Hand-over after the visit to the walking-aid distributor

The customer supplies outfitters and trail operators whose clients tire on long climbs. They want a hip-assist walking exoskeleton: worn at the waist and thighs, battery-driven, helping each leg forward and back. They expect to take 1,000 a year, at a middle price. Cost matters, but not ahead of comfort.

What they need:
- Help at each hip: 12 N m at peak and 5 N m all day, with the leg swinging at up to 500 degrees a second.
- Thigh movement from 20 degrees behind vertical to 90 degrees forward, so that the wearer can climb and sit.
- With the power off, the wearer walks on freely.
- Mass 2.4 kg with battery.
- No wider than 460 mm at its narrowest setting, for lockers and bus racks.
- One size for all clients: waists of 70 to 95 cm and thighs of 380 to 460 mm round. The width across the hips must change by at least 60 mm without tools, and must not shift or rattle under full torque.
- 1.5 hours of assisted walking on a charge. The system is 36 V, and the battery is changed on the trail without tools.
- Rain, sweat, dust and mud: IP56 to IEC 60529.
- Their technicians plug in a USB Type-C service cable with an overmould of 12.35 x 6.5 mm. The socket must be protected when not in use.
- Staff carry the units by hand and stow them between walks.

The maker is a small-series mechatronics firm with its own machining, electronics and assembly. Outside suppliers offer castings, sheet metal, springs, mouldings, printed parts, sewn goods, forgings, gears, extrusions, tube work, welding and the usual finishes.

## Design

**What 12 N m does to a belt**

The cuff's centre lies about 0.32 m from the hip axis, so peak torque pushes the thigh with 12 / 0.32, or about 37 N. The thigh hardly notices that. The waist does, because the same push acts further from whatever holds the drives at the back. With the thigh raised about 70 degrees the lever is 0.32 + 0.15 = 0.47 m, which gives nearly 18 N m on each side, against about 15 in level walking. I size the frame for that. When both legs push together, as in rising from a chair, about 35 N m goes into the wearer's back.

**Motors at the hips, not at the back**

One central drive with cables to the hips would keep the sides slim. On a pulley of 30 mm radius, though, 12 N m needs 12 / 0.03 = 400 N of cable pull, and the cables' run would change with every setting of the width. I put a motor at each hip and join the two through a stiff frame: a box behind the waist, and from it an arm to each side.

**A gearbox inside the motor**

The motor is a bought outer-rotor type, 60 mm across with a 7 mm stack, giving 0.35 N m all day and 0.85 N m at peak. Direct drive would need 12 / 0.85 = 14 such stacks, about 100 mm of pod. A single planetary stage of 16 to 1, with an 18-tooth sun of module 0.6, would need a 270-tooth ring 162 mm across. Two stages of 4 to 1 share one 54-tooth ring instead. The stator sits on the outside of that ring, so gears and motor take up the same length and the pod is about 57 mm thick at the hip axis.

At an assumed 94 % the hip gets 0.35 x 16 x 0.94 = 5.3 N m all day and 12.8 at peak. The slow stage's three pins stand on a 10.8 mm radius and carry 12 / (3 x 0.0108) = 370 N each. Hardened 4 mm pins with needle rollers take that: it bends a pin with 370 x 2.7 / 6.3, or about 160 MPa, where 60 HRC steel bears over 600 in fatigue, and the rollers' static rating is over 2 kN. Suns and planets are hobbed from 16MnCr5, hardened and ground.

The link swings in a slot between two 30 x 42 x 7 bearings whose middles are 14 mm apart. The cuff sits 107 mm inboard of the link, so the push twists the link with 4 N m. That is about 300 N on the inner bearing, which takes more than the outer one, against a rating of 2.9 kN. There is no brake, so an unpowered leg can swing.

**Width that locks without rattle**

Each arm is a 23 x 12 x 1.5 tube in 6061-T6, bent once. At 18 N m its torsion reaches about 33 MPa where the scale marks leave 1.3 mm of wall. A round telescopic tube would need a key to hold that torque.

A peg in a row of holes would fix the width but leave the sliding play. Play of 0.06 mm over the tube's 13 mm flat becomes about 2 mm each way at a 0.47 m lever, felt at every step. So each arm runs between two jaws lined with PTFE tape, and an over-centre cam lever squeezes them with 1,000 N. The worst torque presses one edge with 18 / 0.013 = 1,380 N, which takes about 900 N of the draw screw's pull. The margin is thin, so the draw screw can be reset by a key through the box's base, once the belt is off.

Jaws and clamps are extruded: the section does the work, and only holes remain to be drilled. A 12 mm beam joins the two clamps, so that in walking the drives' opposite torques meet in metal and not in the plastic box.

**From hip to thigh**

The thigh also moves sideways, so a free hinge sits 63 mm below the hip axis. It gives 25 degrees outward, and 75 inward for folding the leg away. Its 6 mm pin runs in two flanged bushes in the strut block. The link and block are 7075-T6, milled.

The strut starts flat against the side of the thigh and ends flat across its front. Bent bar would need a long twist and several set-ups. A forged 6061-T6 blank, 21 mm wide and thinning from 7 to 5 mm, has the whole curve in it. It needs one die for each hand. A moulded plate that tilts on a pin spreads the push, and a cloth cuff closes by hook and loop.

**The pod's spine**

The pod frame carries arm, drive, inner bearing, board and shells. Die casting would need two dies for 1,000 pieces each, and the bearing seat and dowel holes would be machined anyway. I mill it from 6061-T6, with pocket corners of 2.1 mm for a 4 mm cutter. The shells carry little and are moulded in PC-ABS with 1.5 mm walls.

**Holding on to the wearer**

The box base is moulded in PA6-GF30, because six screws pull in it. Two rows 75 mm apart take 35 N m with 35 / 0.075 / 3, or about 160 N a screw. Over 6 mm of full thread that is 160 / (3.14 x 2.9 x 6), or 3 MPa of shear, and the plastic bears some 50. A 1.5 mm plate of 7075-T6 inside the belt spreads this, behind a foam pad. The belt is die-cut cloth. Webbing through a magnetic buckle sets the waist, and a handle is sewn to the back.

**Power, leads and water**

Ten 18350 cells in series give 36 V and 10 x 3.6 x 1.3 = 47 Wh. The pack drops into a holster on the left front of the belt, where magnets hold it on sprung contacts. A flat lead runs inside the belt to a plug on the box. One harness passes through each hollow arm. Both angle sensors sit on the board in the pod, so no cable crosses a moving hinge.

The power button on the box is behind the wearer's back, too far away in an emergency. So a red stop button stands on the outer side of the right pod, where the hand reaches it at once. The shell slopes by about 20 degrees there, and a well gives the button a flat seat. Its contact is closed at rest and holds the main switch on. A push, or a broken wire, cuts the power to both motors without the software. This costs a sixth core in the right harness, and a hole in the pod frame that is potted round the button's lead.

Foamed beads close the box and the board rooms, wipers seal the arms and O-rings the motors. A hinged silicone flap covers the service port.

**Order of assembly and service**

Each drive is built up from its output hub and bolted to the pod frame. Then come board, arm, key block, bead and shells, the right outer one with the stop button already bonded in. The arms are laid into the clamps on the beam, the box closes round them, and the levers follow. Belt, legs and holster come last. Ten screws, six at the box and four in the side straps, and one plug release the belt.

**Check against the brief**

- Peak 12 N m: to be tested. It is 12.8 at the assumed 94 %, and the gears must pass at least 88 %. All-day 5 N m: to be tested. The motor's rating gives 5.3, but the pod is closed and its heat is not yet known.
- 500 degrees a second: to be tested. The motor must turn at 1,330 rpm.
- Thigh travel: the joint gives 26 back and 111 forward. Missed for thick thighs on the left, which I estimate meet the holster's foot at about 65 degrees. Before release the holster must sit higher, so that such a thigh clears it at 90 degrees, and its clip must reach further down, as the clip's screws already lie only 4 mm under the belt's upper edge. How much higher has to be tried on seated wearers, and the pack will then stand closer to the ribs.
- Free walking with power off: no brake, but gear drag is to be tested.
- Mass 2.4 kg: missed. My estimate is 0.70 + 0.31 + 2 x 0.865 = 2.74 kg. The 0.34 kg too much is more than the whole battery weighs, and I know no cheap cure, so the customer must be asked before release whether 2.74 kg will do.
- Width 460 mm: met, about 427 at the narrowest.
- Hip adjustment of 60 mm without tools: met, 2 x 40 x cos 10° = 79. At the widest only 37 mm of arm stays guided, so it slides stiffly.
- No shift or rattle: to be tested. By calculation the clamp has only about a tenth in hand, and its tape will wear. So the pull must be raised at the draw screw, once the jaws' stress at that pull is worked out.
- Thighs: met, 340 to 510 mm. Waists: 95 cm is within the webbing's reach: it takes about 50 mm more on each side than drawn, and each free end is about 130 mm long. At 70 cm the belt's ends lap by about 150 mm, so that one end reaches in behind the holster and the buckle must sit off the middle: to be tested.
- 1.5 hours: to be tested. The pack allows 31 W on average.
- 36 V and battery change without tools: met.
- IP56: to be tested.
- Service plug: to be tested. The port is 7.4 mm high with about 16 mm free beside the flap's root, but the socket behind it is not drawn yet.
- Carrying and stowing: met by handle and folding legs.
- Price: not costed.
- Comfort: to be tested on long walks, by short and tall wearers.

Other trade-offs: the strut has one length for everyone. The stop button is on the right pod only, so a wearer with a pole in that hand must drop it or reach across. This stays open until the customer has said whether the left pod needs a button too. The model does not yet have the higher holster with its longer clip. The cuffs are sewn to their plates, so a worn cuff takes its plate with it.

design.py (build123d, millimetres) builds the pieces and their assembly, and ends with product, the parts list, where each made piece names the folder of its shop programs. Its other words: bodies: what moves as one, the first standing still; joins: how the copies of a body hold; joints: a tree, each at 0 in the pose drawn; flexible: thin and springy; stops: copies that meet at the end of a range; couples: gears, screws, belts and cables; cables: drawn only; order: each copy with the way it comes from, and how far; show: about six seconds of the product at work; stands: false if it is held, hung or bolted down; comes_out: pulls right out; slings: cloth or cord fast to two bodies; in_place: wound, tied or threaded where it sits; yearly: how many are made in a year; spec: the ratings, loads, sizes and flows of such a product; drives: what moves each axis; tools: tool points with their payload. Part 1 of 4:

FILE: design.py
"""Hip-assist walking exoskeleton: a belt with a control box, two sliding arms, two geared hip drives, struts and thigh cuffs."""
import functools
import itertools
import math

from build123d import *


# ---- Axes. x is the wearer's right, y forward. Pieces of the right side are drawn; the left side mirrors them.
ARM_LEVEL = 413.5  # height of the arms' middle
BOX_SEAM_Y = -146  # where the rear cover meets its base
ARM_SWEEP = 10  # the arms slide on lines swept forward by this angle
ARM_BEHIND = 23.4  # the two lines cross so far behind the seam
SLIDE_IN, SLIDE_OUT = 15, 25  # from mark 29 to marks 26 and 34
HIP = (190, -17, 360)  # on the hip axis, in the middle of the link
HIP_TOE = 5
HIP_POSE = 9
HIP_BACK, HIP_FORWARD = 26, 111  # from the vertical
KNUCKLE_DOWN, KNUCKLE_OUT = 63, 5.5  # the side hinge from the hip axis
SWING_OUT, SWING_IN = 25, 75  # inward the leg folds for carrying
CUFF_PIN = (83, 104, 44)
CUFF_TILT = 15

# ---- Rear box: X to the right, Y up from the arms' middle, Z rearward from the seam. Outlines are (x, y, corner radius).
BOX_TOP, BOX_BOTTOM = 33.5, -55.5
BOX_SIDE = [(76, BOX_BOTTOM, 18), (88.5, -22, 60), (92, BOX_TOP, 14)]
BOX_WALL, BOX_DRAFT, BOX_EDGE = 2, 2, 2
SHUT_LEAN = 4  # of the edges along which a mould's halves shut on each other
BASE_DEPTH = 15
WING = 12.4  # the cover's face behind an arm's middle
WING_SIDE = [(-30, -63), (WING - 5.6, -63), (WING, -23, 40), (WING, 27, 8), (WING - 8, 42), (-30, 42)]  # in (Z, Y) along the arm
PLATEAU_Z = 34.5
PLATEAU = [(23, -41.5), (40, 1.3), (33, 22.7)]
PLATEAU_SLOPES = (28, 23, 35)  # below, beside and above it
STEP_X, STEP_Z, STEP_LEAN, SHOULDER_SLOPE = 56, 28.5, 25, 13
CROSS = [(4.7, -15, 2), (11.5, -36.3, 2.5), (18.7, -36.3, 2.5), (25, -22.2, 2), (17.9, -5.6, 2), (24.7, 4, 2), (21.5, 17.7, 2), (14, 17.7, 2), (7.5, 4.6, 2)]
CROSS_HIGH = 1.2
LIGHT_SLOTS = [((-13, 16.6), (-7.7, 5.5)), ((22.2, 16.6), (24.7, 5.2)), ((21.4, -13.4), (19.4, -8.8))]  # each has a lamp under its first end
LIGHT_WIDE, LIGHT_PLATE, LIGHT_FAN_Z = 2.2, 1.5, 24
LUG_X, LUG_WIDE, LUG_HIGH, LUG_THICK = 51, 14, 12, 3.5
BUTTON_AT, BUTTON_ANGLE, BUTTON_SIZE = (81.3, -41.3), -20.5, (12, 6.5)
BUTTON_RECESS = (21, 9, 0.5)  # long, wide, deep
PORT_X, PORT_SIZE, PORT_Z = 33, (21, 7.4), -1.4  # it takes the overmould of a USB Type-C plug, 12.35 x 6.5
PORT_ROOT, PORT_HINGE, PORT_TAB = 5, (1.2, 1.2), (8, 4.4, 1, 0.6)  # the plug's fixed end; its hinge; its tab, long, wide, thick, off the wall
GASKET_LAND, GASKET_DEEP, GASKET_SQUEEZE = 1, 0.9, 0.3
WIPER_WALL, WIPER_FLANGE, WIPER_LIP = 1.3, 1.2, 0.15
COVER_SCREWS = [(x * side, y) for side in (1, -1) for x, y in ((30, 27.5), (56, -49.5))]
BELT_SCREWS, BELT_SCREW_DEEP = [(way * x, y) for x, y in ((56, 27), (46, -48)) for way in (1, 0, -1)], 9
BEAM_SCREW_X, BEAM_PAD_Z = 68, -8.5
MAIN_BOARD = [(-42, -52.5, 2), (46, -52.5, 2), (46, -43.5, 1), (64, -43.5, 2), (68, -45.5, 2), (73.8, -45.5, 1), (79.1, -31.2, 1), (42, -31.2, 1), (42, 20, 2), (-42, 20, 2)]
MAIN_BOARD_Z, MAIN_BOARD_T = -4.6, 1.6
MAIN_BOARD_SCREWS = [(37, 15), (-37, 15), (-31, -48.5), (57, -37)]
BATTERY_PLUG, ARM_PLUG = (-33, -32), (17, -33)
LEAD_SOCKET, LEAD_PLUG = (8, 12, 5), (11, 6, 6)  # d, long, bore; d, high, how far it enters
GROMMET = (7.7, 11, 14.5, 1.5, 1.8)  # bore, hole, flange, panel, lip
KEY_HOLE = 4  # for the key that sets a draw screw
PILOT, SMALL_PILOT = 2.4, 1.8  # for 2.9 and 2.2 tapping screws
PIN_OVER = 0.01  # an m6 dowel pin is so much over its size
PIN_TIGHT, PIN_FREE = 0.01, 0.03  # its holes are reamed so much under or over that size
BUSH_SIZED = 0.04  # a bush that runs on it is opened so much by a mandrel, once pressed in

# ---- Width slide: X along the arm from where the two lines cross, Y up, Z rearward.
ARM_DEEP, ARM_HIGH, ARM_WALL, ARM_CORNER = 12, 23, 1.5, 5
ARM_START, ARM_BEND_R = 23, 38
ARM_U, ARM_END_V = -15.5, -37.5  # where the arm lies and ends in the pod
ARM_SCREWS_V, ARM_DOWELS_V = (-61.5, -52.5), (-69, -45)  # the dowels take the drive's torque
MARK_FIRST, MARK_PITCH, MARKS, MARK_TOP, MARK_LONG, MARK_SHORT, MARK_WIDE, MARK_DEEP = 107, 5, 9, 6, 6.5, 3, 1, 0.2
CLAMP_AT, CLAMP_LONG, LEVER_AT = 57, 56, 66
LINER_T, CLAMP_PLAY = 0.25, (0.03, 0.12)  # play on the arm's flats, and above and below it
CLAMP_REAR, CLAMP_FRONT, CLAMP_FOOT, CLAMP_TOP, CLAMP_SLIT = 9.6, -9.6, -18.5, 22.5, 5.2
CLAMP_SWELL = [(0, 11.5, 3), (1.2, -6, 3), (1.2, -10, 3), (0, -12.6, 1.5)]  # (out, Y, radius): the fixed jaw's wall is thickest where it bends most
FOOT_TOP, FOOT_GAP, JAW_SPOT = -12.1, 0.5, 7.9  # the foot reaches under the arm toward the jaw; the face under the jaw's screws
CLAMP_SCREW_X, CLAMP_SCREW_Z, JAW_SCREW_X, EAR_X, BEAM_TAP_DEEP = 16, -3.8, 24, 19, 9
STOP_D, STOP_UP, STOP_SCREW, STOP_RIBS, STOP_RIB_Z = 3, 13.6, (2.5, 4.5), (-1, -4), 24.5  # the pin and the screw (d, head) that stop the arm outward, the ribs inward
BEAM_T, BEAM_REAR, BEAM_FRONT, BEAM_SWELL, BEAM_PAD = 12, 3, -11, 3, 11
STUD_UP = 18  # the draw screw's height
KEEPER = (3.6, 9, 5.5)  # a rubber washer in the slit: it opens the jaws and keeps the draw screw from turning or dropping out
SEAT_D, SEAT_T, SEAT_HOLE, WASHER_D, WASHER_T = 16, 3.1, 16.8, 12, 1
CAM_R, CAM_THROW, CAM_PAST, CAM_NOSE = 6, 0.8, 0.15, 2
BARREL_D = 7
LEVER_WIDE, LEVER_LONG, LEVER_T, LEVER_KNEE, LEVER_DROP, FORK_WIDE, FORK_DEEP = 15, 58.5, 3.5, 25, 7, 6, 6.5
LOOP_AT, LOOP_WIDE, LOOP_HOLE = -39.5, 17.6, (9, 27)
COLLAR_WALL, COLLAR_DROP, COLLAR_V = 2.5, 1.2, (-95, -76)
NUT_BAR_LONG, NUT_BAR_WEB, NUT_BAR_FLANGE = 31, 7, 1.8
HARNESS_D, HARNESS_Y, ARM_BUSH_LONG, ARM_BUSH_FLANGE, BUSH_SLIT = 3.5, -6, 3.5, 1.2, 0.4

# ---- Hip pod: X forward (v), Y up, Z outward (u), from the hip axis in the middle of the link.
POD = [(-71, 61, 3), (-85, 33, 12), (-63, -6, 90), (-6, -50, 30), (19, -50, 20), (38.5, -17, 40), (38.5, 27, 36), (-26, 61, 6)]
POD_WALL, POD_DRAFT = 1.5, 1.2
POD_GAP, WELL_FLOOR = 0.6, 1.8  # for the bead between frame and inner shell; under the shells' screws
SLOT = 3.5  # half the width of the link's slot; the seam lies at its inner edge
BAND_END, SLOT_TOP = -31, 29  # the frame's lower edge, where the slot starts; where the slot ends in front
CREASE, CREASE_SLOPE = 22.5, (0.05, -0.11)
BEVEL_IN, BEVEL_RISE = 16.5, 20
CROWN_AT, CROWN_R = (-14, 0, 38.5), 160
RELIEF_HIGH = 0.9
FORK_RELIEF = [(-59, 14, 0.5), (-49, 0, 3), (-31, -4, 3), (-6, -32, 1), (4, -32, 1), (-8, -9, 8), (-3, 9, 1), (18, 1, 1), (-2, 21, 10), (-33, 45, 1), (-39, 44, 1), (-25, 21, 2), (-33, 10, 2)]
SHIELD_RELIEF = [(-66, 50, 2), (-71, 25, 2), (-56, 20, 4), (-47, 23, 3), (-43, 38, 4), (-50, 52, 2)]
RIM_U, RIM_LEAN, RIM_TURN = -13.3, 6, 2  # the plane between the frame and the inner shell
LID_HIGH, LID_EDGE = 5.8, 1.1
LID = [(-68, 57, 2), (-80, 33, 9), (-60, -3, 70), (-29, -26, 12), (13, -26, 10), (22, -12, 12), (22, 31.5, 22), (-27, 57, 4)]
LID_SEAM, LID_SEAM_SIZE = [(-52, 50), (-33, 45), (-36, 19)], (0.7, 0.3)  # a panel line on the inner face; wide, deep
INSERT_U, INSERT_WIDE, INSERT_AT, INSERT_LONG = 16.5, 11.5, (-14, -42.5), 28
INSERT_BACK, GATE_LUG = POD_WALL + 0.3, (3, 1.5, 1.9)  # long, thick, high: on the insert's back, so that the gate's vestige clears the window
POD_SCREWS = [(-68, 27), (-48, -3), (13.3, 32.6)]
HALT_AT, HALT_SEAT, HALT_WELL = (-55, 36), 24, 18  # the stop button on the right pod: its place, and the floor and width of its well
HALT_BUTTON = (12, 16, 15, 2, 10)  # body, how deep; flange, thick; how far the head stands above the seat
HALT_HOLE, HALT_PLUG = 5, (-55, 32)  # the hole in the frame passes the lead's plug; where it meets the driver board
STRAP_SCREWS, STRAP_TAP_DEEP = [(-17, 46), (-1, 38)], 8
FRAME_FLOOR, FRAME_RIM, FRAME_PAD, FRAME_RING, RING_R, PAD_R, PAD_FROM, PAD_TO = -4.7, 1.6, -8, -11.6, 23.5, 30.3, 27, 215
LUG_HALF = 3.3  # the rim's two lugs take the strap's screws
ARM_BAY = [(-100, 37.9), (-75.5, 37.9), (-72.2, 41.2), (-36.5, 41.2), (-36.5, 80), (-100, 80)]  # open to the weather; a wall parts it from the board's room
HARNESS_NOTCH = 4.6
PAD_NECK = [(8, 0), (8, 80), (-42, 80), (-42, 40), (-24, 5)]  # from the pad to the rim and the arm's seat
CORNER = 2.1  # what a 4 mm end mill leaves
HUMP = (-36.5, -23.5, 54, 65)  # v from, to; Y from, to
POST_V, POST_U, POST_D, POST_WALL, POST_IN, POST_OUT = -30, -13, 6, 0.5, 11, 6  # its bore passes the key's plug
DRIVER_BOARD = [(-37, -12, 2), (18, -12, 2), (26, 0, 2), (26, 20, 2), (16, 26, 2), (-12.5, 26, 1), (-12.5, 13, 2), (-20.5, 13, 2), (-20.5, 33, 1), (-59, 33, 2), (-59, 9, 2), (-40, 4, 2)]
DRIVER_U, DRIVER_T, POST_R, DRIVER_SCREWS = -13, 1, 3, [(-55, 14), (20.5, 15.3), (-30.5, -5)]
HARNESS_PLUG, KEY_PLUG, MOTOR_PLUG = (-30, 32), (-43, 32), (-16.5, 11.5)  # where the leads meet the driver board's sockets

# ---- Hip drive, in the pod's axes: an outer-rotor motor round two planetary stages, 16 to 1
MODULE, SUN_TEETH, RING_TEETH, BACKLASH, PRESSURE = 0.6, 18, 54, 0.04, 20
STAGE = 1 + RING_TEETH // SUN_TEETH
ORBIT = MODULE * SUN_TEETH
PLANET_ANGLES = (90, 210, 330)
RING_TIP = 15.75
GEAR_WIDE, SLOW_Z, CARRIER_Z, CARRIER_T, CARRIER_D, FAST_Z = 5, 11.7, 17, 3, 29, 20.2
PIN_D, NEEDLES, HUB_PIN_LONG, SHIM_T = 4, (4, 6, 4.8), 20, 0.2
NEEDLE_PLAY = 0.02  # a planet's bore is ground so much over, so that its needles run free on an m6 pin
STUB_R = 5.6  # the second sun's teeth are turned down to this where they enter the carrier, which stops on the shoulder
SHAFT_D, SHAFT_Z, SHAFT_LONG, SHAFT_FLANGE = 5, -8.5, 41, (7, 0.7)
KNURL_D, BELL_BORE, SUN_TIGHT = 5.1, 5.02, 0.014  # the bell is pressed on a knurl up to the flange, the first sun on the ground shaft up to the bell
SHAFT_MAGNET, HUB_MAGNET, HIP_SENSOR_R = (6, 2.5), (15, 29, 1.2), 11.24  # the ring's 1.28 mm poles have no field at the axis; its sensor lies between its two tracks
MAIN_BEARING, ROTOR_BEARING, TAIL_BEARING = (30, 42, 7), (5, 13, 4), (4, 9, 4)  # 6806-2RS, 695-2RS and 684-2RS
MAIN_PRESS, ROTOR_PRESS, HUB_PRESS = 0.01, 0.004, 0.003  # on the radius: outer rings that are tight (N7), and the hubs and the shaft's tail in theirs (k5)
MAIN_SLIP, ROTOR_SLIP = 0.01, 0.004  # one ring of each pair slides, against a wave spring
MAIN_SPRING, ROTOR_SPRING = (39.4, 41.7, 0.3, 1, 6), (5.2, 7.2, 0.1, 0.5, 3)  # bore, outside, strip, fitted height, waves
LINK_T, LINK_HUB, LINK_NECK = 5, 34, 20
HUB_FLANGE, HUB_TOP, HUB_BOLTS, HUB_BORE = 32.5, 11.5, 22, 8
HOUSING_D, HOUSING_TOP, FRAME_SHOULDER = 61.4, 13, 39.5
HOUSING_TURN = HIP_POSE + 5 * 360 / RING_TEETH
FOOT_ANGLES, FOOT_R, DOWEL_ANGLES, WIRE_R, WIRE_SLOT = (22, 68, 112, 158), 26.5, (45, 135), 24.5, (14, 4)  # the slot passes the motor's plug
FOOT_DEEP, DOWEL_DEEP, LID_SCREW_DEEP = 9.5, 7, 4.8
STOP_HALF, STOP_PAD = 69.5, (6, 1.5)
SEAL_Z, SEAL_CORD, SEAL_GROOVE = 10, 1.5, (2, 1.15)
LID_SCREW_Z, LID_SCREW_ANGLES = 6.3, (33, 147, 270)
RING_D, RING_TOP, RING_FLANGE, RING_FLANGE_T, RING_BOLTS = 38, 25.2, 56, 2, 48
STATOR_D, STATOR_Z, STATOR_STACK, WINDING, STATOR_SLOTS = 54, 15.9, 7, 2, 36
ROTOR_D, ROTOR_BORE, ROTOR_YOKE, ROTOR_POLES = 60, 54.8, 57.6, 42
BELL_Z, BELL_WEB, BELL_HUB_TOP, BELL_SHIM = 25.5, 1.5, 27.5, (14, 30)
CAN_D, CAN_WALL, CAN_FOOT, CAN_TOP = 63.5, 1, 3, 28.6

# ---- Side hinge and strut block: X forward, Y up, Z outward, from the hinge pin.
HINGE_PIN, HINGE_BUSH = 6, (6, 8, 4, 12)
KNUCKLE_R, TONGUE, BLOCK_WIDE, FORK_GAP, SHOULDER_UP = 7, 10.8, 24, 13, 8.8
FLANK, NECK_R = (3, 12), 3.1  # the tongue's outer flank runs into the blade above the shoulders, from and to; the radius at its root and at theirs
BLOCK_LONG, BLOCK_BACK, TANG_TOP, TANG_T = 45.5, -7.5, -11.5, 6
FORK_LAND, FORK_RELIEFS = 4.2, (10.5, 9)  # the floor that stops the tongue, and the room for its corners
CAP_T, CAP_WAIST, CAP_EDGE = 6, 3, 1.5
TANG_SCREWS = [(x, y) for x in (6.5, -6.5) for y in (-19, -39.5)]
STRUT_WIDE, STRUT_T, STRUT_TIP_T, TANG_END, TANG_FLARE = 21, 7, 5, 13.5, 3
# The strut's middle line below the block (x, y, z), and how far its face has turned from sideways to forward.
STRUT = [((196.5, 4, 226), -3), ((194, 10.5, 196), 0), ((190, 21, 166), 3), ((184.5, 34.5, 136), 8), ((178, 51, 106), 15), ((169.5, 65, 81), 25),
         ((158.5, 78, 62.5), 39), ((144.5, 92, 51), 54), ((129, 104, 46), 69), ((113, 111.5, 44), 83)]
STRUT_TIP = (98, 71)  # x of the straight tip

# ---- Cuff: X along its pin, Y up, Z toward the thigh. A ribbon's path is straights and (outer radius, angle); its rows are (along, low, high).
KNUCKLE_LONG, KNUCKLE_HALF, KNUCKLE_BACK, KNUCKLE_SCREW = 16, 9, 5, 4.8
PLATE_OFF, PLATE_T, PLATE_HALF, PLATE_HIGH, EAR_T, EAR_R, EAR_HOLE = 6, 2, 52, 68, 3.6, 4.5, 4.15
CUFF_T, CUFF_FRONT, CUFF_REAR, CUFF_RISE, CUFF_LAP, CUFF_GAP = 2.5, 44, 26.5, 2.5, 45, 1.6
CUFF_PATH = [14, (50, 90), 3.5, (35, 90), 58, (35, 32)]
LINING_T, LINING_REACH, HOOK_TAPE = 0.8, (80, 160), (40, 20, 0.8)  # from the middle of the back, to its sewn end and to its free end

# ---- Belt: X round the waist from the middle of the back, Y up from the arms' middle, Z toward the wearer.
BELT_T = 3
BELT_PATH = [78, (68, 90 - HIP_TOE - RIM_TURN), 62, (40, 49), 60, (40, 41 + HIP_TOE + RIM_TURN), 68]
BELT_TOP = 84
BELT_ROWS = [(0, -55, BELT_TOP), (60, -55, BELT_TOP), (70, -54, BELT_TOP), (80, -50, BELT_TOP), (90, -43, BELT_TOP), (99, -33, BELT_TOP), (112, -14, BELT_TOP), (122, 3, 83),
             (130, 9, 82), (142, 11, 81), (165, 19, 78), (240, 19, 69), (362, 19.5, 64), (424, 19.5, 64), (428, 23, 61)]
STIFFENER, STIFFENER_T, PAD_T = (132, 132, 14), 1.5, 10
STIFFENER_WINDOWS = [*((52, 58, 6, x, -11) for x in (31, -31)), *((34, 24, 6, x, 59) for x in (41, 0, -41))]  # long, wide, radius, x, y
BELT_WINDOW = (104, 58, 10, 0, -11)  # behind the box
SLEEVE_FROM, SLEEVE_UP, SLEEVE_WIDE, SLEEVE_T, LEAD_T = 67, 49, 20, 0.8, 1.4  # it runs above the key block
PAD_UP, PAD_OVER = 13, 2
PATCH_T, PATCH_X, PATCH_WIDE, PATCH_LOW, PATCH_SHOULDER, PATCH_TOP = 3, 36.5, 58, 34, 52, 72
HANDLE_HALF, HANDLE_ROOT, HANDLE_RISE, HANDLE_BAR, HANDLE_LEG, HANDLE_FOOT, HANDLE_T = 65.5, 70.5, 55.5, 11, 14, 19, 7.6
STRAP_T, STRAP_TOP, STRAP_TAB, STRAP_SLANT, STRAP_BEND, STRAP_LOW = 2, 121, 8, 24, 20, 32
STRAP_PLATE = (28, 10, 1.5)
WEBBING, WEBBING_T, BUCKLE_UP, BUCKLE_HALF, BUCKLE_HIGH, BUCKLE_BAR = 25, 1.5, 43, 48, 33, 4
BUCKLE_GRIP = (30, 54, 2)  # each half's finger plate stands a little above the belt
WEBBING_ROOT, WEBBING_GAP, WEBBING_DIP = 5, 0.4, 10  # sewn on before the belt's second bend; between its two runs; radius behind the buckle

# ---- Battery: X along the belt, Y away from it, Z up from the case's underside.
BATTERY_ALONG, BATTERY_LEVEL = 298, 415  # its place round the belt; its height
CELL, CELL_Z, CELL_COLUMNS, CELL_PITCH = (18.4, 35), 16.5, 5, 18.8
CELL_RING = (9.4, 17.6, 0.5)  # it keeps tab and neighbour off the can's rim
CASE, CASE_WALL, CASE_HIGH, CAP_HIGH, CASE_DRAFT = (98, 23), 1.3, 78, 14, 0.6
CASE_CHAMFER = 2.5  # it leads the pack into the holster
CAP_LIP = (1.3, 1.5)  # thick, high
CAP_LAND = 1  # a raised band across the top, as wide as the clip's neck
HOLSTER_PLAY, HOLSTER_WALL, HOLSTER_FOOT, HOLSTER_LOW, HOLSTER_RIM, HOLSTER_TOP = 0.3, 1.3, 10, 44, 75, 90
CLIP_WIDE, CLIP_NECK, CLIP_LONG, CLIP_GAP, CLIP_T = 64, 34, 44, 2.6, (1.5, 2.4)
HOLSTER_OFF, CLIP_SCREWS = 5.6, [(12, 61), (-12, 61)]  # the screws' points end inside the holster's ribs and wall; the webbing passes behind it, below them
KEY_RIB = (CELL_PITCH / 2, 3, 1.5, 42)  # x, wide, deep, high: turned round, the pack stops on it at the holster's mouth
VENT, VENT_PATCH, DRAINS = (-20, 3), (7, 0.2), (20, 4)  # x, d; the membrane over it; x, d
MAGNET, MAGNET_X, CONTACTS, CONTACT_FOOT = (8, 3), 33, (22, 7, 8), (1, 6)  # the foot of the holster's contacts: how far it stands out, and its lead's width
GUARD_BOARD, GUARD_SCREW_X = (78, 17, 1), 28
PACK_MINUS, PACK_PLUS, CONTACT_PITCH = (-29, 5.6), (29, 5.6), 4
TAB, TRAY_T, TAB_GROOVE, TRAY_PIN = (26, 7, 0.3), 1.4, (7.4, 0.4), (3, 4)
LEDGE_FROM, LEDGE_T, LEDGE_ANGLE = 6.5, 0.8, 25  # radial ribs in the case's round ends, on which the cell floor lies
GATE_FLAT = 0.8  # off the cell floor's ends, so that the gate's vestige clears the case
FLOOR_Z, CELL_TOP = CELL_Z - TRAY_T, CELL_Z + 2 * CELL[1]

# ---- Key block: X from its tip to its post, Y up from the frame's top, Z outward.
KEY_TURN = 28
KEY_BLOCK = [(-42, 0.5, 6), (9, 0.5, 1), (4.5, 9, 2), (-22, 19, 60), (-50, 25, 10), (-61, 22, 2), (-66.5, 7, 2), (-55, 2, 6)]
KEY_HALF, KEY_WALL, KEY_BEVEL = 5.5, 1.4, 2.4
KEY_X, KEY_BOARD, KEY_BOARD_UP, KEY_BOARD_Z, KEY_WIRES_UP = -44, (20, 10, 1), 13.5, -2.7, 2.8
SWITCH = (6, 3.5, 3.4, 1.2)  # side-push switch: body, and how far its plunger stands out

BASE = (Align.CENTER, Align.CENTER, Align.MIN)
TOP = (Align.CENTER, Align.CENTER, Align.MAX)


def sin(angle):
    return math.sin(math.radians(angle))


def cos(angle):
    return math.cos(math.radians(angle))


def tan(angle):
    return math.tan(math.radians(angle))


def polar(radius, angle):
    return radius * cos(angle), radius * sin(angle)


# ---------------------------------------------------------------- Sketch helpers
def outline(points, inset=0.0, z=0.0, slope=(0, 0), least=0.5):
    """A closed wire through (x, y, radius), counter-clockwise, drawn in by inset and laid on the plane z + slope . (x, y)."""
    corners = []
    for a, b, c in zip([points[-1], *points], points, [*points[1:], points[0]]):
        before, after = (Vector(p[1] - q[1], q[0] - p[0]).normalized() for p, q in ((a, b), (b, c)))
        p = Vector(b[:2]) + (before + after) * (inset / (1 + before.dot(after)))
        radius = b[2] if len(b) > 2 else 0
        radius = radius and max(radius - math.copysign(1, before.cross(after).Z) * inset, min(least, radius))
        corners.append((Vector(p.X, p.Y, z + slope[0] * p.X + slope[1] * p.Y), radius))
    ends, edges = [], []
    for (a, _), (b, radius), (c, _) in zip([corners[-1], *corners], corners, [*corners[1:], corners[0]]):
        come, go = (b - a).normalized(), (c - b).normalized()
        back = radius * tan(come.get_angle(go) / 2)
        ends.append((b - come * back, b + go * back, come))
    for (start, end, way), (following, _, _) in zip(ends, [*ends[1:], ends[0]]):
        if (end - start).length > 1e-6:
            edges.append(Edge.make_tangent_arc(start, way, end))
        if (following - end).length > 1e-6:
            edges.append(Edge.make_line(end, following))
    return Wire(edges)


def shape(points, plane=Plane.XY, inset=0.0):
    """The face inside an outline, on a plane."""
    face = Face(outline(points, inset))
    return plane * (face if face.normal_at().Z > 0 else -face)


def mirrored(half):
    """An outline that is symmetric about the Y axis, from its right half, bottom to top."""
    return [*half, *((-p[0], *p[1:]) for p in reversed(half))]


def oblong(long, wide, radius, x=0.0, y=0.0):
    return [(x + a * long / 2, y + b * wide / 2, radius) for a, b in ((-1, -1), (1, -1), (1, 1), (-1, 1))]


def stadium(long, wide):
    return oblong(long, wide, min(long, wide) / 2)


def skin(*wires):
    return Solid.make_loft(wires, ruled=True)


def broken(profile):
    """A lathe profile (r, z, chamfer) with its chamfers drawn."""
    points = []
    for a, b, c in zip([profile[-1], *profile], profile, [*profile[1:], profile[0]]):
        if len(b) > 2:
            points += [tuple(Vector(b[:2]) + (Vector(p[:2]) - Vector(b[:2])).normalized() * b[2])[:2] for p in (a, c)]
        else:
            points.append(b)
    return points


def half_section(profile):
    return shape(broken(profile), Plane.XZ)


def tapered(at, start, end, d, draft=0.6):
    """A moulded boss or core pin along Z: d across at start, growing by the draft toward end."""
    return Solid.make_cone(d / 2, d / 2 + abs(end - start) * tan(draft), abs(end - start), Plane((*at, start), z_dir=(0, 0, end - start)))


def slab(x, y, z):
    """A box between (from, to) along each axis."""
    return Solid.make_box(x[1] - x[0], y[1] - y[0], z[1] - z[0], Plane((x[0], y[0], z[0])))


def faceted(solid, planes, inset=0.0):
    for plane in planes:
        solid = solid.split(plane.offset(-inset), keep=Keep.BOTTOM)
    return solid


def coved(room, wall, mouth, uprights=True):
    """A moulding's room with its corners rounded by half the wall, but for its rim. It opens downward (mouth 0) or upward (-1); uprights are the corners that run up to the rim."""
    rim, normals = room.faces().sort_by(Axis.Z)[mouth].vertices(), {}
    for face in room.faces():
        for edge in face.edges():
            normals.setdefault(edge, []).append(face.normal_at(edge @ 0.5))
    corners = [edge for edge, (a, *_, b) in normals.items() if a.get_angle(b) > 10 and not room.is_inside(edge @ 0.5 + (a - b) * 0.05)]
    return room.fillet(wall / 2, [edge for edge in corners if (any if uprights else all)(end not in rim for end in edge.vertices())])


def flank(teeth, radius, thinner):
    """Half the angle that an involute tooth takes up at a radius."""
    pitch = MODULE * teeth / 2
    roll = math.degrees(math.acos(min(pitch * cos(PRESSURE) / radius, 1)))
    return 90 / teeth + math.degrees(tan(PRESSURE) - tan(roll) - thinner / (2 * pitch)) - PRESSURE + roll


def toothed(teeth, root, tip, thinner, first=0.0):
    """The face of a spur wheel, with a tooth at the angle first; with a negative thinner, the hole of an internal wheel."""
    low = max(root, MODULE * teeth / 2 * cos(PRESSURE))
    radii, edges = (low, (low + tip) / 2, tip), []
    for k in range(teeth):
        at = first + 360 * k / teeth
        rise, fall = ([polar(r, at + side * flank(teeth, r, thinner)) for r in radii] for side in (-1, 1))
        half = flank(teeth, low, thinner)
        edges += [Edge.make_three_point_arc(*rise), Edge.make_line(rise[-1], fall[-1]), Edge.make_three_point_arc(*fall[::-1])]
        floor = [polar(root, at + half), polar(root, at + 360 / teeth - half)]
        steps = [fall[0], *floor, polar(low, at + 360 / teeth - half)] if low > root else floor
        edges += [Edge.make_line(p, q) for p, q in zip(steps, steps[1:])]
    return Face(Wire(edges))


def legs(path, thick):
    """A ribbon's path as (length along its middle, angle turned)."""
    return [(math.radians(abs(p[1])) * (p[0] - thick / 2), p[1]) if isinstance(p, tuple) else (p, 0) for p in path]


def station(path, thick, along):
    """The place on a ribbon's underside at a distance along it: X runs on, Z points through it."""
    place = Pos(0, 0, thick / 2)
    for long, angle in legs(path, thick):
        part = min(max(along / long, 0), 1)
        radius = long / math.radians(angle) if angle else 0
        place *= Pos(0, 0, radius) * Rot(0, -angle * part, 0) * Pos(0, 0, -radius) if angle else Pos(long * part, 0, 0)
        along -= long
    return place * Pos(0, 0, -thick / 2)


def strip(path, thick, wide):
    """A band of even width, laid along a path from the origin."""
    marks, edges = [0, *itertools.accumulate(long for long, _ in legs(path, thick))], []
    point = lambda s, z: (station(path, thick, s) * Pos(0, -wide / 2, z)).position
    for z in (0, thick):
        for (_, angle), a, b in zip(legs(path, thick), marks, marks[1:]):
            edges.append(Edge.make_three_point_arc(point(a, z), point((a + b) / 2, z), point(b, z)) if angle else Edge.make_line(point(a, z), point(b, z)))
    edges += [Edge.make_line(point(s, 0), point(s, thick)) for s in (0, marks[-1])]
    return Solid.extrude(Face(Wire(edges)), (0, wide, 0))


def ribbon(path, thick, rows):
    """Cloth laid along a path from the origin, cut to the rows' edges."""
    start, fine, sections = 0, {row[0] for row in rows}, []
    for long, angle in legs(path, thick):
        count = math.ceil(abs(angle) / 10)
        fine |= {s for k in range(count + 1) if count and min(abs((s := start + long * k / count) - f) for f in fine) > 1}
        start += long
    for s in sorted(f for f in fine if f <= rows[-1][0]):
        a, b = next(pair for pair in zip(rows, rows[1:]) if pair[1][0] >= s)
        low, high = (a[k] + (b[k] - a[k]) * (s - a[0]) / (b[0] - a[0]) for k in (1, 2))
        sections.append(Wire.make_polygon([(station(path, thick, s) * Pos(0, y, z)).position for z, y in ((-1, low), (thick + 1, low), (thick + 1, high), (-1, high))]))
    return (strip(path, thick, 400) & skin(*sections)).solid()


def other_hand(solid):
    with BuildPart() as piece:
        add(solid.mirror(Plane.YZ))
    return piece.part


# ---------------------------------------------------------------- Frames of the right side
def frame(origin, x_dir, z_dir):
    return Location(Plane(origin, x_dir, z_dir))


def left(place):
    """The same place on the other side."""
    p = Plane(place)
    return frame((-p.origin.X, p.origin.Y, p.origin.Z), (p.x_dir.X, -p.x_dir.Y, -p.x_dir.Z), (-p.z_dir.X, p.z_dir.Y, p.z_dir.Z))


ALONG_X = Plane((0, 0, 0), (0, 0, 1), (-1, 0, 0))  # a sketch in (Z, Y), for sections that run along X
AT_BOX = frame((0, BOX_SEAM_Y, ARM_LEVEL), (1, 0, 0), (0, -1, 0))
SLIDE_IN_BOX = Pos(0, 0, ARM_BEHIND) * Rot(0, ARM_SWEEP, 0)
AT_SLIDE = AT_BOX * SLIDE_IN_BOX
AT_CLAMP = AT_SLIDE * Pos(CLAMP_AT, 0, 0)
AT_STUD = AT_SLIDE * Pos(LEVER_AT, STUD_UP, 0)
BARREL_Z = CLAMP_REAR + SEAT_T + WASHER_T + CAM_R + CAM_THROW
AT_LEVER = AT_STUD * Pos(0, 0, BARREL_Z)
BUTTON_IN_BOX = Pos(*BUTTON_AT) * Rot(0, 0, BUTTON_ANGLE) * Rot(0, 90, 0)
PORT_IN_BOX = Pos(PORT_X, BOX_BOTTOM, PORT_Z) * Rot(90, 0, 0)
AT_POD = frame(HIP, (sin(HIP_TOE), cos(HIP_TOE), 0), (cos(HIP_TOE), -sin(HIP_TOE), 0))
RIM_IN_POD = Pos(0, 0, RIM_U) * Rot(0, -RIM_TURN, 0) * Rot(-RIM_LEAN, 0, 0)
RIM_SLOPE = (tan(RIM_TURN), -tan(RIM_LEAN) / cos(RIM_TURN))
AT_HOUSING = AT_POD * Rot(0, 0, HOUSING_TURN)
AT_LINK = AT_POD * Rot(0, 0, HIP_POSE)
AT_HINGE = AT_LINK * Pos(0, -KNUCKLE_DOWN, KNUCKLE_OUT)
AT_CUFF = frame(CUFF_PIN, (1, 0, 0), (0, -1, 0))
AT_KEYS = AT_POD * Pos(POST_V, HUMP[3], POST_U) * Rot(0, -KEY_TURN, 0)
AT_BELT = AT_BOX * Pos(0, 0, -BASE_DEPTH) * Rot(0, 180, 0)
ARM_Y = ARM_LEVEL - HIP[2]
ARM_BEND = 90 - HIP_TOE - ARM_SWEEP
ARM_END = (AT_SLIDE.inverse() * AT_POD * Pos(ARM_END_V, ARM_Y, ARM_U)).position
ARM_SETBACK = ARM_BEND_R * tan(ARM_BEND / 2)
ARM_FIRST = ARM_END.X + ARM_END.Z / tan(ARM_BEND) - ARM_SETBACK - ARM_START
ARM_LAST = -ARM_END.Z / sin(ARM_BEND) - ARM_SETBACK
POD_IN_SLIDE = AT_SLIDE.inverse() * AT_POD
ARM_SCREWS, ARM_DOWELS = ([(v, ARM_Y) for v in row] for row in (ARM_SCREWS_V, ARM_DOWELS_V))


# ---------------------------------------------------------------- Rear box
BOX = mirrored(BOX_SIDE)


@functools.cache
def cover_skin(inset):
    """The rear cover as a solid: two wings that follow the arms, and a faceted middle."""
    low, high = -1 if inset else 0, PLATEAU_Z + 5
    walls = skin(*(outline(BOX, inset + z * tan(BOX_DRAFT), z) for z in (low, high)))
    wing = walls & SLIDE_IN_BOX * Solid.extrude(shape(WING_SIDE, ALONG_X.offset(-STEP_X / 2), inset), (100, 0, 0))
    below, beside, above = PLATEAU_SLOPES
    side = [Plane((*a, PLATEAU_Z), z_dir=Vector(b[1] - a[1], a[0] - b[0]).normalized() * sin(beside) + Vector(0, 0, cos(beside))) for a, b in zip(PLATEAU, PLATEAU[1:])]
    side += [Plane((STEP_X, 0, STEP_Z), z_dir=(sin(a), 0, cos(a))) for a in (SHOULDER_SLOPE, 90 - STEP_LEAN)]
    middle = [Plane((0, y, PLATEAU_Z), z_dir=(0, sin(a), cos(a))) for y, a in ((0, 0), (PLATEAU[0][1], -below), (PLATEAU[-1][1], above))]
    both = lambda planes: [*planes, *(Plane(left(Location(p))) for p in planes)]
    wing, bulge = wing.solid(), faceted(walls, middle, inset)
    rim = lambda solid: [e for e in solid.edges() if min(v.Z for v in e.vertices()) > 1 and walls.shell().distance_to(e @ 0.5) < 1e-3]
    if not inset:
        wing, bulge = wing.fillet(BOX_EDGE, rim(wing)), bulge.fillet(BOX_EDGE, rim(bulge))
    bulge = faceted(bulge, both(side), inset)
    if inset == BOX_WALL:
        wing, bulge = wing.fillet(BOX_WALL / 2, rim(wing)), coved(bulge, BOX_WALL, 0)
    return (bulge + [wing, wing.mirror(Plane.YZ)]).solid()


@functools.cache
def base_skin(inset):
    high, low = 1 if inset else 0, inset - BASE_DEPTH
    tray = skin(*(outline(BOX, inset - z * tan(BOX_DRAFT), z) for z in (high, low)))
    return tray.fillet(BOX_EDGE + 1 - inset, tray.edges().group_by(Axis.Z)[0])


PORT_HALF = PORT_SIZE[0] / 2
PORT = mirrored([(PORT_HALF - abs(y + PORT_Z) * tan(SHUT_LEAN), y, radius) for y, radius in ((-PORT_SIZE[1] / 2, 2), (-PORT_Z, 0), (PORT_SIZE[1] / 2, 2))])


def seam_openings(grow=0.0):
    """The power button's and the service port's openings, half in the cover and half in the base."""
    return [place * skin(*(outline(points, -grow, z) for z in (-4, 2))) for place, points in ((BUTTON_IN_BOX, stadium(*BUTTON_SIZE[::-1])), (PORT_IN_BOX, PORT))]


def button_recess():
    """A pointed field round the button; it is deepest at the seam, so that the cores draw it."""
    long, wide, deep = BUTTON_RECESS
    field = mirrored([(1, -long / 2, 0.8), (wide / 2, 4 - long / 2, 2), (wide / 2, long / 2 - 4, 2), (1, long / 2, 0.8)])
    floor = skin(*(outline(BOX, deep - abs(z) * tan(1), z) for z in (-wide, 0, wide)))
    return (BUTTON_IN_BOX * skin(outline(field, 0, -3), outline(field, 0, 2)) - floor).solid()


def gasket_room(over):
    """The inner half of the base's rim, dipping round the button and the port."""
    band = slab((-100, 100), (-100, 100), (-GASKET_DEEP, over)) + [opening & slab((-100, 100), (-100, 100), (-10, 0)) for opening in seam_openings(GASKET_DEEP)]
    return band & base_skin(GASKET_LAND)


CLAMP_END = CLAMP_AT + CLAMP_LONG / 2
WIPER_IN_BOX = SLIDE_IN_BOX * Pos(CLAMP_END, 0, 0) * Rot(0, 90, 0)


def notch(grow, taper=0.0):
    """Where the arm leaves the cover; Z runs along the arm from the clamp's end."""
    half, deep = ARM_HIGH / 2 + WIPER_WALL, ARM_DEEP / 2 + WIPER_WALL
    mouth = half + (2 * deep + 6) * tan(SHUT_LEAN)
    points = [(-deep, -half, ARM_CORNER + WIPER_WALL), (deep + 6, -mouth), (deep + 6, mouth), (-deep, half, ARM_CORNER + WIPER_WALL)]
    return skin(*(outline(points, z * tan(taper) - grow, z) for z in (0, 12)))


def arm_notches():
    return [right := WIPER_IN_BOX * notch(0), right.mirror(Plane.YZ)]


def stop_ribs():
    """The arms' bushes meet their ends at the narrowest setting."""
    end = Plane(SLIDE_IN_BOX * Pos(ARM_START - ARM_BUSH_FLANGE - SLIDE_IN, 0, 0) * Rot(0, 90, 0))
    ribs = [skin(*(outline(oblong(30, 1.2 + (z - STOP_RIB_Z) * tan(1.5), 0, 0, y), z=z) for z in (STOP_RIB_Z, PLATEAU_Z - BOX_WALL / 2))) for y in STOP_RIBS]
    return [faceted(rib, [end, Plane(left(Location(end)))]) for rib in ribs]


def light_bars(inset, low, high):
    return [Pos((Vector(a) + Vector(b)) / 2) * Rot(0, 0, math.degrees(math.atan2(b[1] - a[1], b[0] - a[0])))
            * skin(*(outline(stadium(math.dist(a, b) + LIGHT_WIDE, LIGHT_WIDE), inset + (z - low) * tan(1), z) for z in (low, high))) for a, b in LIGHT_SLOTS]


def cover_bosses():
    """Screw bosses, each tied to the nearest wall by a web."""
    bosses = []
    for x, y in COVER_SCREWS:
        web = skin(*(outline(oblong(1.4 + z * tan(1), 5, 0, x, y + math.copysign(4, y)), z=z) for z in (0, PLATEAU_Z)))
        bosses.append(((tapered((x, y), 0, PLATEAU_Z, 5.4) + web) & cover_skin(BOX_WALL / 4)).solid())
    return bosses


def make_rear_cover():
    with BuildPart() as cover:
        add(cover_skin(0))
        add(skin(outline(mirrored(CROSS), -0.9, PLATEAU_Z - 0.3), outline(mirrored(CROSS), 0.6, PLATEAU_Z + CROSS_HIGH)))
        add(cover_skin(BOX_WALL), mode=Mode.SUBTRACT)
        add(cover_bosses() + stop_ribs())
        add([tapered(at, 19, -1, PILOT - 0.3) for at in COVER_SCREWS], mode=Mode.SUBTRACT)
        add([*arm_notches(), *seam_openings(), button_recess(), *light_bars(-0.1, PLATEAU_Z - BOX_WALL - 1, PLATEAU_Z + 2)], mode=Mode.SUBTRACT)
        seat = (SLIDE_IN_BOX * Pos(LEVER_AT, STUD_UP, WING - 1)).position
        add([tapered((side * seat.X, seat.Y), 18, 30, SEAT_HOLE - 0.1, 1) for side in (1, -1)], mode=Mode.SUBTRACT)
    return cover.part


BEAM_SCREWS = [(side * BEAM_SCREW_X, CLAMP_FOOT - BEAM_T / 2) for side in (1, -1)]
EAR_SEAT = SLIDE_IN_BOX * Pos(CLAMP_AT + EAR_X, STUD_UP, CLAMP_FRONT)
CUP_FLOOR = 2.5


def key_holes(z):
    """Where the lines of the two draw screws pass a level of the box."""
    return [(side * (LEVER_AT / cos(ARM_SWEEP) + (z - ARM_BEHIND) * tan(ARM_SWEEP)), STUD_UP) for side in (1, -1)]


def base_cups(inset):
    """Wells for the screws that go in from the wearer's side: their outsides, or with an inset their hollows."""
    low = -BASE_DEPTH + 0.5 - inset
    cups = [tapered(at, -inset * 1.25, low, 9.4 - 2 * inset, 1) for at in COVER_SCREWS]
    cups += [tapered(at, BEAM_PAD_Z - inset * CUP_FLOOR / 1.6, low, 11.8 - 2 * inset, 2) for at in BEAM_SCREWS]
    x, y, z = EAR_SEAT.position
    cup = faceted(tapered((x - 0.8, y), z + 2, low, 9.8 - 2 * inset, 5), [Plane(EAR_SEAT)], inset * CUP_FLOOR / 1.6)
    return [*cups, cup, cup.mirror(Plane.YZ)]


def belt_bosses():
    """Blind bosses that reach through the belt, each tied to the nearest wall by a web."""
    top, floor, bosses = BELT_SCREW_DEEP + 1.5 - BASE_DEPTH - BELT_T, BOX_WALL - BASE_DEPTH - 0.5, []
    for x, y in BELT_SCREWS:
        web = skin(*(outline(oblong(1.4 + (top - z) * tan(1), 8, 0, x, y + math.copysign(5, y)), z=z) for z in (floor, top)))
        bosses += [tapered((x, y), top, floor, 5.6, 1), (web & base_skin(BOX_WALL / 4)).solid(), tapered((x, y), -BASE_DEPTH - BELT_T, floor, 5.4, 1)]
    return bosses

def make_rear_base():
    floor = BOX_WALL - BASE_DEPTH
    with BuildPart() as base:
        add(base_skin(0))
        lug = [(-LUG_WIDE / 2 - 3, 1.5), (-LUG_WIDE / 2 - 3, 0.4), (-LUG_WIDE / 2, 0, 2), (1 - LUG_WIDE / 2, -LUG_HIGH, 6), (LUG_WIDE / 2 - 1, -LUG_HIGH, 6), (LUG_WIDE / 2, 0, 2), (LUG_WIDE / 2 + 3, 0.4), (LUG_WIDE / 2 + 3, 1.5)]
        with Locations((LUG_X, BOX_BOTTOM), (-LUG_X, BOX_BOTTOM)):
            add(skin(outline(lug), outline(lug, 0.2, -LUG_THICK)))
        add(base_skin(BOX_WALL), mode=Mode.SUBTRACT)
        add(base_cups(0) + belt_bosses())
        add(gasket_room(0.5) - base_skin(BOX_WALL), mode=Mode.SUBTRACT)
        add([tapered(at, MAIN_BOARD_Z, floor - 0.5, 4.6, 1) for at in MAIN_BOARD_SCREWS])
        add([tapered(at, BELT_SCREW_DEEP - BASE_DEPTH - BELT_T, -BASE_DEPTH - BELT_T - 1, PILOT - 0.2) for at in BELT_SCREWS], mode=Mode.SUBTRACT)
        add([*base_cups(1.6), tapered(BATTERY_PLUG, floor - GROMMET[3], -BASE_DEPTH - 1, GROMMET[2] + 1, 10)], mode=Mode.SUBTRACT)
        add([tapered(at, floor, MAIN_BOARD_Z + 1, SMALL_PILOT - 0.1) for at in MAIN_BOARD_SCREWS], mode=Mode.SUBTRACT)
        ears = [(side * (EAR_SEAT.position.X - 0.2), STUD_UP) for side in (1, -1)]
        holes = [(COVER_SCREWS, 3.2), (BEAM_SCREWS, 4.5), (ears, 3.8), (key_holes(BOX_WALL / 2 - BASE_DEPTH), KEY_HOLE), ([BATTERY_PLUG], GROMMET[1])]
        for places, d in holes:
            with Locations(*places):
                Cylinder(d / 2, 4 * BASE_DEPTH, mode=Mode.SUBTRACT)
        add([*seam_openings(), button_recess()], mode=Mode.SUBTRACT)
    return base.part


def make_box_gasket():
    """A bead that is laid in the base's rim and cured; the cover presses it by a quarter"""
    with BuildPart() as bead:
        add(gasket_room(GASKET_SQUEEZE))
        add([base_skin(BOX_WALL), *seam_openings()], mode=Mode.SUBTRACT)
    return bead.part


@functools.cache
def make_right_wiper():
    """It fills the cover's notch and wipes the arm; its flange lies between the clamp and the wall"""
    to_wiper, arm = WIPER_IN_BOX.inverse(), oblong(ARM_DEEP, ARM_HIGH, ARM_CORNER)
    walls = lambda inset: to_wiper * skin(*(outline(BOX, inset + z * tan(BOX_DRAFT), z) for z in (0, PLATEAU_Z)))
    with BuildPart() as wiper:
        add([notch(0.25, 1) & walls(0.3), notch(WIPER_FLANGE, 1) & walls(BOX_WALL)])
        add(skin(*(outline(arm, lip, z) for lip, z in ((-0.2, 0), (WIPER_LIP, 3), (-0.1, 12)))), mode=Mode.SUBTRACT)
    return wiper.part


def make_left_wiper():
    return other_hand(make_right_wiper())


def make_light_guide():
    """A clear plate behind the cover. Three frosted bars fill the light slots; under each a stem rises from its own lamp and fans out along it"""
    top = PLATEAU_Z - BOX_WALL
    with BuildPart() as guide:
        extrude(shape([(16, -17, 2), (25, -17, 2), (28, 6, 2), (25, 20.5, 2), (-17, 20.5, 2), (-10, 1.5, 2), (16, 1.5, 3)], Plane.XY.offset(top - LIGHT_PLATE)), LIGHT_PLATE)
        add(light_bars(0, top, PLATEAU_Z + CROSS_HIGH))
        for a, b in LIGHT_SLOTS:
            levels = ((MAIN_BOARD_Z + 4, LIGHT_WIDE, 0), (LIGHT_FAN_Z, LIGHT_WIDE + 0.5, 0), (top - LIGHT_PLATE, LIGHT_WIDE + 0.7, math.dist(a, b)))
            add(Pos(*a) * Rot(0, 0, math.degrees(math.atan2(b[1] - a[1], b[0] - a[0]))) * skin(*(outline(oblong(wide + fan, wide, wide / 2 - 0.2, fan / 2), z=z) for z, wide, fan in levels)))
    return guide.part


BUTTON_STEM = 5.2


def make_power_button():
    with BuildPart() as button:
        extrude(shape(stadium(*BUTTON_SIZE[::-1]), Plane.XY.offset(-BOX_WALL - 0.9), 0.15), BOX_WALL + 1.5)
        fillet(button.edges().group_by(Axis.Z)[-1], 0.8)
        extrude(shape(stadium(*BUTTON_SIZE[::-1]), Plane.XY.offset(-BOX_WALL - 0.9), -0.1), 1.7)  # it seals in the opening, and gives with the switch's 0.25 of travel
        extrude(shape(stadium(*BUTTON_SIZE[::-1]), Plane.XY.offset(-BOX_WALL - 0.9), -1), -0.8)
        extrude(shape(stadium(5, 3.5), Plane.XY.offset(-BOX_WALL - 1.7)), BOX_WALL + 1.7 - BUTTON_STEM)
    return button.part


def make_port_plug():
    """A flange holds one end in the wall; the rest swings out on a thin hinge, by a tab that stands off the wall"""
    root, back, (long, wide, thick, off) = PORT_HALF - PORT_ROOT, -BOX_WALL - 0.2, PORT_TAB
    with BuildPart() as plug:
        extrude(shape(PORT, inset=-0.1), back)
        extrude(shape(oblong(PORT_ROOT + 1.2, PORT_SIZE[1] + 2.4, 1, root + PORT_ROOT / 2 + 0.6), Plane.XY.offset(back)), -0.6)
        extrude(shape(oblong(long / 2 - 1, wide, 1, long / 4 + 0.5 - PORT_HALF)), off)
        extrude(shape(oblong(long, wide, 1, -PORT_HALF), Plane.XY.offset(off)), thick)
        extrude(shape(oblong(PORT_SIZE[0] - PORT_ROOT - 2.4, PORT_SIZE[1] - 2, 1, -PORT_ROOT / 2), Plane.XY.offset(-PORT_HINGE[1])), back, mode=Mode.SUBTRACT)
        add(slab((root - PORT_HINGE[0], root), (-PORT_HALF, PORT_HALF), (back, -PORT_HINGE[1])), mode=Mode.SUBTRACT)
    return plug.part


def board(points, thick, holes, d):
    with BuildPart() as piece:
        extrude(shape(points), thick)
        if holes:
            with Locations(*holes):
                Cylinder(d / 2, 3 * thick, mode=Mode.SUBTRACT)
    return piece.part


def make_main_board():
    return board(MAIN_BOARD, MAIN_BOARD_T, MAIN_BOARD_SCREWS, 2.4)


# ---------------------------------------------------------------- Width slide and its lock
def beam_point(along, behind):
    """A point of the slide in the beam's plan: x to the right, y forward from the seam."""
    p = (SLIDE_IN_BOX * Pos(along, 0, behind)).position
    return p.X, -p.Z


FOOT_REAR = CLAMP_SLIT / 2 - FOOT_GAP
BEAM_HOLES = [(side * x, y) for side in (1, -1) for x, y in (beam_point(CLAMP_AT + way * CLAMP_SCREW_X, CLAMP_SCREW_Z) for way in (1, -1))]
BEAM_TAPS = [Pos(x, -BEAM_PAD_Z, BEAM_T / 2) * Rot(-90, 0, 0) for x, _ in BEAM_SCREWS]


def beam_plan():
    """It swells round the inner screws; beyond them it carries less and is as wide as the clamp's foot."""
    edge = lambda x, behind: x * tan(ARM_SWEEP) - ARM_BEHIND - behind / cos(ARM_SWEEP)
    screw, end, inner, outer = CLAMP_AT - CLAMP_SCREW_X, CLAMP_AT + CLAMP_SCREW_X + 5, BEAM_SCREW_X - BEAM_PAD / 2, BEAM_SCREW_X + BEAM_PAD / 2
    swell = lambda first, more, last: [(*beam_point(screw + along, behind), 10) for along, behind in ((-14, first), (-4, first + more), (4, first + more), (14, last))]
    half = [*swell(BEAM_REAR, BEAM_SWELL, FOOT_REAR), (*beam_point(end, FOOT_REAR), 3), (*beam_point(end, CLAMP_FRONT), 1), (outer, edge(outer, CLAMP_FRONT), 1), (outer, -BEAM_PAD_Z, 1), (inner, -BEAM_PAD_Z, 1),
            (inner, edge(inner, CLAMP_FRONT), 3.5), *reversed(swell(BEAM_FRONT, -BEAM_SWELL, CLAMP_FRONT))]
    return shape([(0, edge(0, BEAM_REAR), 40), *half, (0, edge(0, BEAM_FRONT), 40), *((-x, y, r) for x, y, r in reversed(half))])


def make_cross_beam():
    """It ties the two clamps together and takes the drives' torque against each other: 15 N m at peak, 34 MPa in shear"""
    with BuildPart() as beam:
        extrude(beam_plan(), BEAM_T)
        with Locations(*BEAM_HOLES):
            Cylinder(4.5 / 2, 3 * BEAM_T, mode=Mode.SUBTRACT)
        with Locations(*BEAM_TAPS):
            Cylinder(4 / 2, BEAM_TAP_DEEP, align=TOP, mode=Mode.SUBTRACT)
    return beam.part


def clamp_bore(inset):
    return shape(oblong(ARM_DEEP + 2 * CLAMP_PLAY[0], ARM_HIGH + 2 * CLAMP_PLAY[1], ARM_CORNER), inset=inset)


def clamp_section():
    """The fixed jaw, with an ear above the arm and a foot below it, in (Z, Y)."""
    with BuildSketch() as section:
        add(shape([(CLAMP_FRONT, CLAMP_FOOT, 0.5), (FOOT_REAR, CLAMP_FOOT, 0.5), (FOOT_REAR, FOOT_TOP, 0.5), (-CLAMP_SLIT / 2, FOOT_TOP), (-CLAMP_SLIT / 2, CLAMP_TOP, 1), (CLAMP_FRONT, CLAMP_TOP, 1.5),
                   *((CLAMP_FRONT - out, y, radius) for out, y, radius in CLAMP_SWELL)]))
        add(clamp_bore(-LINER_T), mode=Mode.SUBTRACT)
    return section.sketch


def jaw_section():
    with BuildSketch() as section:
        add(shape([(CLAMP_SLIT / 2, CLAMP_FOOT + 0.2, 0.5), (JAW_SPOT, CLAMP_FOOT + 0.2, 0.5), (JAW_SPOT, FOOT_TOP + 0.6, 1), (CLAMP_REAR, FOOT_TOP + 3, 2), (CLAMP_REAR, CLAMP_TOP, 1.5), (CLAMP_SLIT / 2, CLAMP_TOP, 1)]))
        add(clamp_bore(-LINER_T), mode=Mode.SUBTRACT)
    return section.sketch


STUD_HOLES, EAR_HOLES = ([(way * x, STUD_UP) for way in (1, -1)] for x in (LEVER_AT - CLAMP_AT, EAR_X))  # of each pair, one serves the right side and one the left
JAW_SCREWS = [(way * JAW_SCREW_X, (CLAMP_FOOT + FOOT_TOP) / 2) for way in (1, -1)]
CLAMP_TAPS = [Pos(way * CLAMP_SCREW_X, CLAMP_FOOT, CLAMP_SCREW_Z) * Rot(90, 0, 0) for way in (1, -1)]


def make_guide_clamp():
    with BuildPart() as clamp:
        extrude(ALONG_X * clamp_section(), CLAMP_LONG / 2, both=True)
        for places, d in ((STUD_HOLES, 4.5), (EAR_HOLES + JAW_SCREWS, 3), ([(0, STOP_UP)], STOP_D - PIN_TIGHT)):
            with Locations(*places):
                Cylinder(d / 2, 30, mode=Mode.SUBTRACT)
        with Locations(*CLAMP_TAPS):
            Cylinder(4 / 2, 12, align=TOP, mode=Mode.SUBTRACT)
    return clamp.part


def make_clamp_jaw():
    """Two screws set its lower edge to the arm at hand; the cam draws its ear, and it presses both edges of the arm with twice that force"""
    with BuildPart() as jaw:
        extrude(ALONG_X * jaw_section(), CLAMP_LONG / 2, both=True)
        for places, d in ((STUD_HOLES, 4.5), (JAW_SCREWS, 3.4), ([(0, STOP_UP)], STOP_D + 0.1)):
            with Locations(*places):
                Cylinder(d / 2, 30, mode=Mode.SUBTRACT)
    return jaw.part


def make_clamp_liner():
    """Tape on a jaw's seat"""
    with BuildPart() as liner:
        extrude(ALONG_X * (clamp_bore(-LINER_T) - clamp_bore(0)), CLAMP_LONG / 2, both=True)
        split(bisect_by=Plane.XY.offset(CLAMP_SLIT / 2))
    return liner.part


SEAT_GROOVE_R, SEAT_GROOVE = SEAT_HOLE / 2 - SEAL_GROOVE[1], ((SEAT_T - SEAL_GROOVE[0]) / 2, (SEAT_T + SEAL_GROOVE[0]) / 2)
SEAT = [(2.25, 0), (SEAT_D / 2, 0, 0.2), (SEAT_D / 2, SEAT_GROOVE[0]), *((SEAT_GROOVE_R, z) for z in SEAT_GROOVE), (SEAT_D / 2, SEAT_GROOVE[1]), (SEAT_D / 2, SEAT_T, 0.2), (2.25, SEAT_T)]
BARREL = [(0, -LEVER_WIDE / 2), (BARREL_D / 2 - 0.025, -LEVER_WIDE / 2, 0.4), (BARREL_D / 2 - 0.025, LEVER_WIDE / 2, 0.4), (0, LEVER_WIDE / 2)]


def turned(profile):
    with BuildPart() as piece:
        revolve(half_section(profile), Axis.Z)
    return piece.part


def make_cam_seat():
    return turned(SEAT)


def make_barrel_nut():
    with BuildPart() as nut:
        revolve(half_section(BARREL), Axis.Z)
        Cylinder(4 / 2, 2 * BARREL_D, rotation=(0, 90, 0), mode=Mode.SUBTRACT)
    return nut.part


CAM_HEEL, CAM_BACK, CAM_TOP = -CAM_R - CAM_THROW, CAM_R - CAM_THROW, CAM_R + CAM_PAST
# The cam goes past its highest point and rests on its flat heel; opened, its nose meets the washer.
LEVER_SIDE = [(CAM_BACK - LEVER_DROP, -LEVER_LONG - 1), (CAM_BACK, -LEVER_KNEE, 90), (CAM_BACK, CAM_TOP, CAM_NOSE), (CAM_HEEL, CAM_TOP, CAM_R), (CAM_HEEL, -4.5, 1.5),
              (CAM_BACK - LEVER_T, -11, 6), (CAM_BACK - LEVER_T, 0.4 - LEVER_KNEE, 90 - LEVER_T), (CAM_BACK - LEVER_DROP - LEVER_T, -LEVER_LONG - 1)]
LEVER_OPEN = round(math.degrees(math.atan2(CAM_BACK - CAM_NOSE, CAM_TOP - CAM_NOSE) + math.asin((-CAM_HEEL - CAM_NOSE) / math.hypot(CAM_BACK - CAM_NOSE, CAM_TOP - CAM_NOSE))), 1)


def lever_face():
    with BuildSketch() as face:
        with Locations((0, CAM_TOP + 1)):
            Rectangle(LEVER_WIDE, CAM_TOP + 1 - LOOP_AT, align=(Align.CENTER, Align.MAX))
        with Locations((0, LOOP_AT)):
            Ellipse(LOOP_WIDE / 2, LEVER_LONG + LOOP_AT)
        fillet(face.vertices().filter_by_position(Axis.Y, LOOP_AT + 1, -10), 20)
        with Locations((0, LOOP_AT)):
            Ellipse(LOOP_HOLE[0] / 2, LOOP_HOLE[1] / 2, mode=Mode.SUBTRACT)
        add(shape(oblong(FORK_WIDE, 20, 2.2, 0, 10 - FORK_DEEP)), mode=Mode.SUBTRACT)
    return face.sketch


def make_cam_lever():
    with BuildPart() as lever:
        extrude(shape(LEVER_SIDE, ALONG_X), LOOP_WIDE, both=True)
        extrude(lever_face(), 20, both=True, mode=Mode.INTERSECT)
        Cylinder(BARREL_D / 2, 2 * LEVER_WIDE, rotation=(0, 90, 0), mode=Mode.SUBTRACT)
    return lever.part


MARK_LINES = [(MARK_FIRST - k * MARK_PITCH, MARK_SHORT if k % 2 else MARK_LONG) for k in range(MARKS)]
STOP_SCREW_IN_ARM = Pos(CLAMP_AT - SLIDE_OUT - (STOP_D + STOP_SCREW[1]) / 2, ARM_HIGH / 2, 0) * Rot(-90, 0, 0)
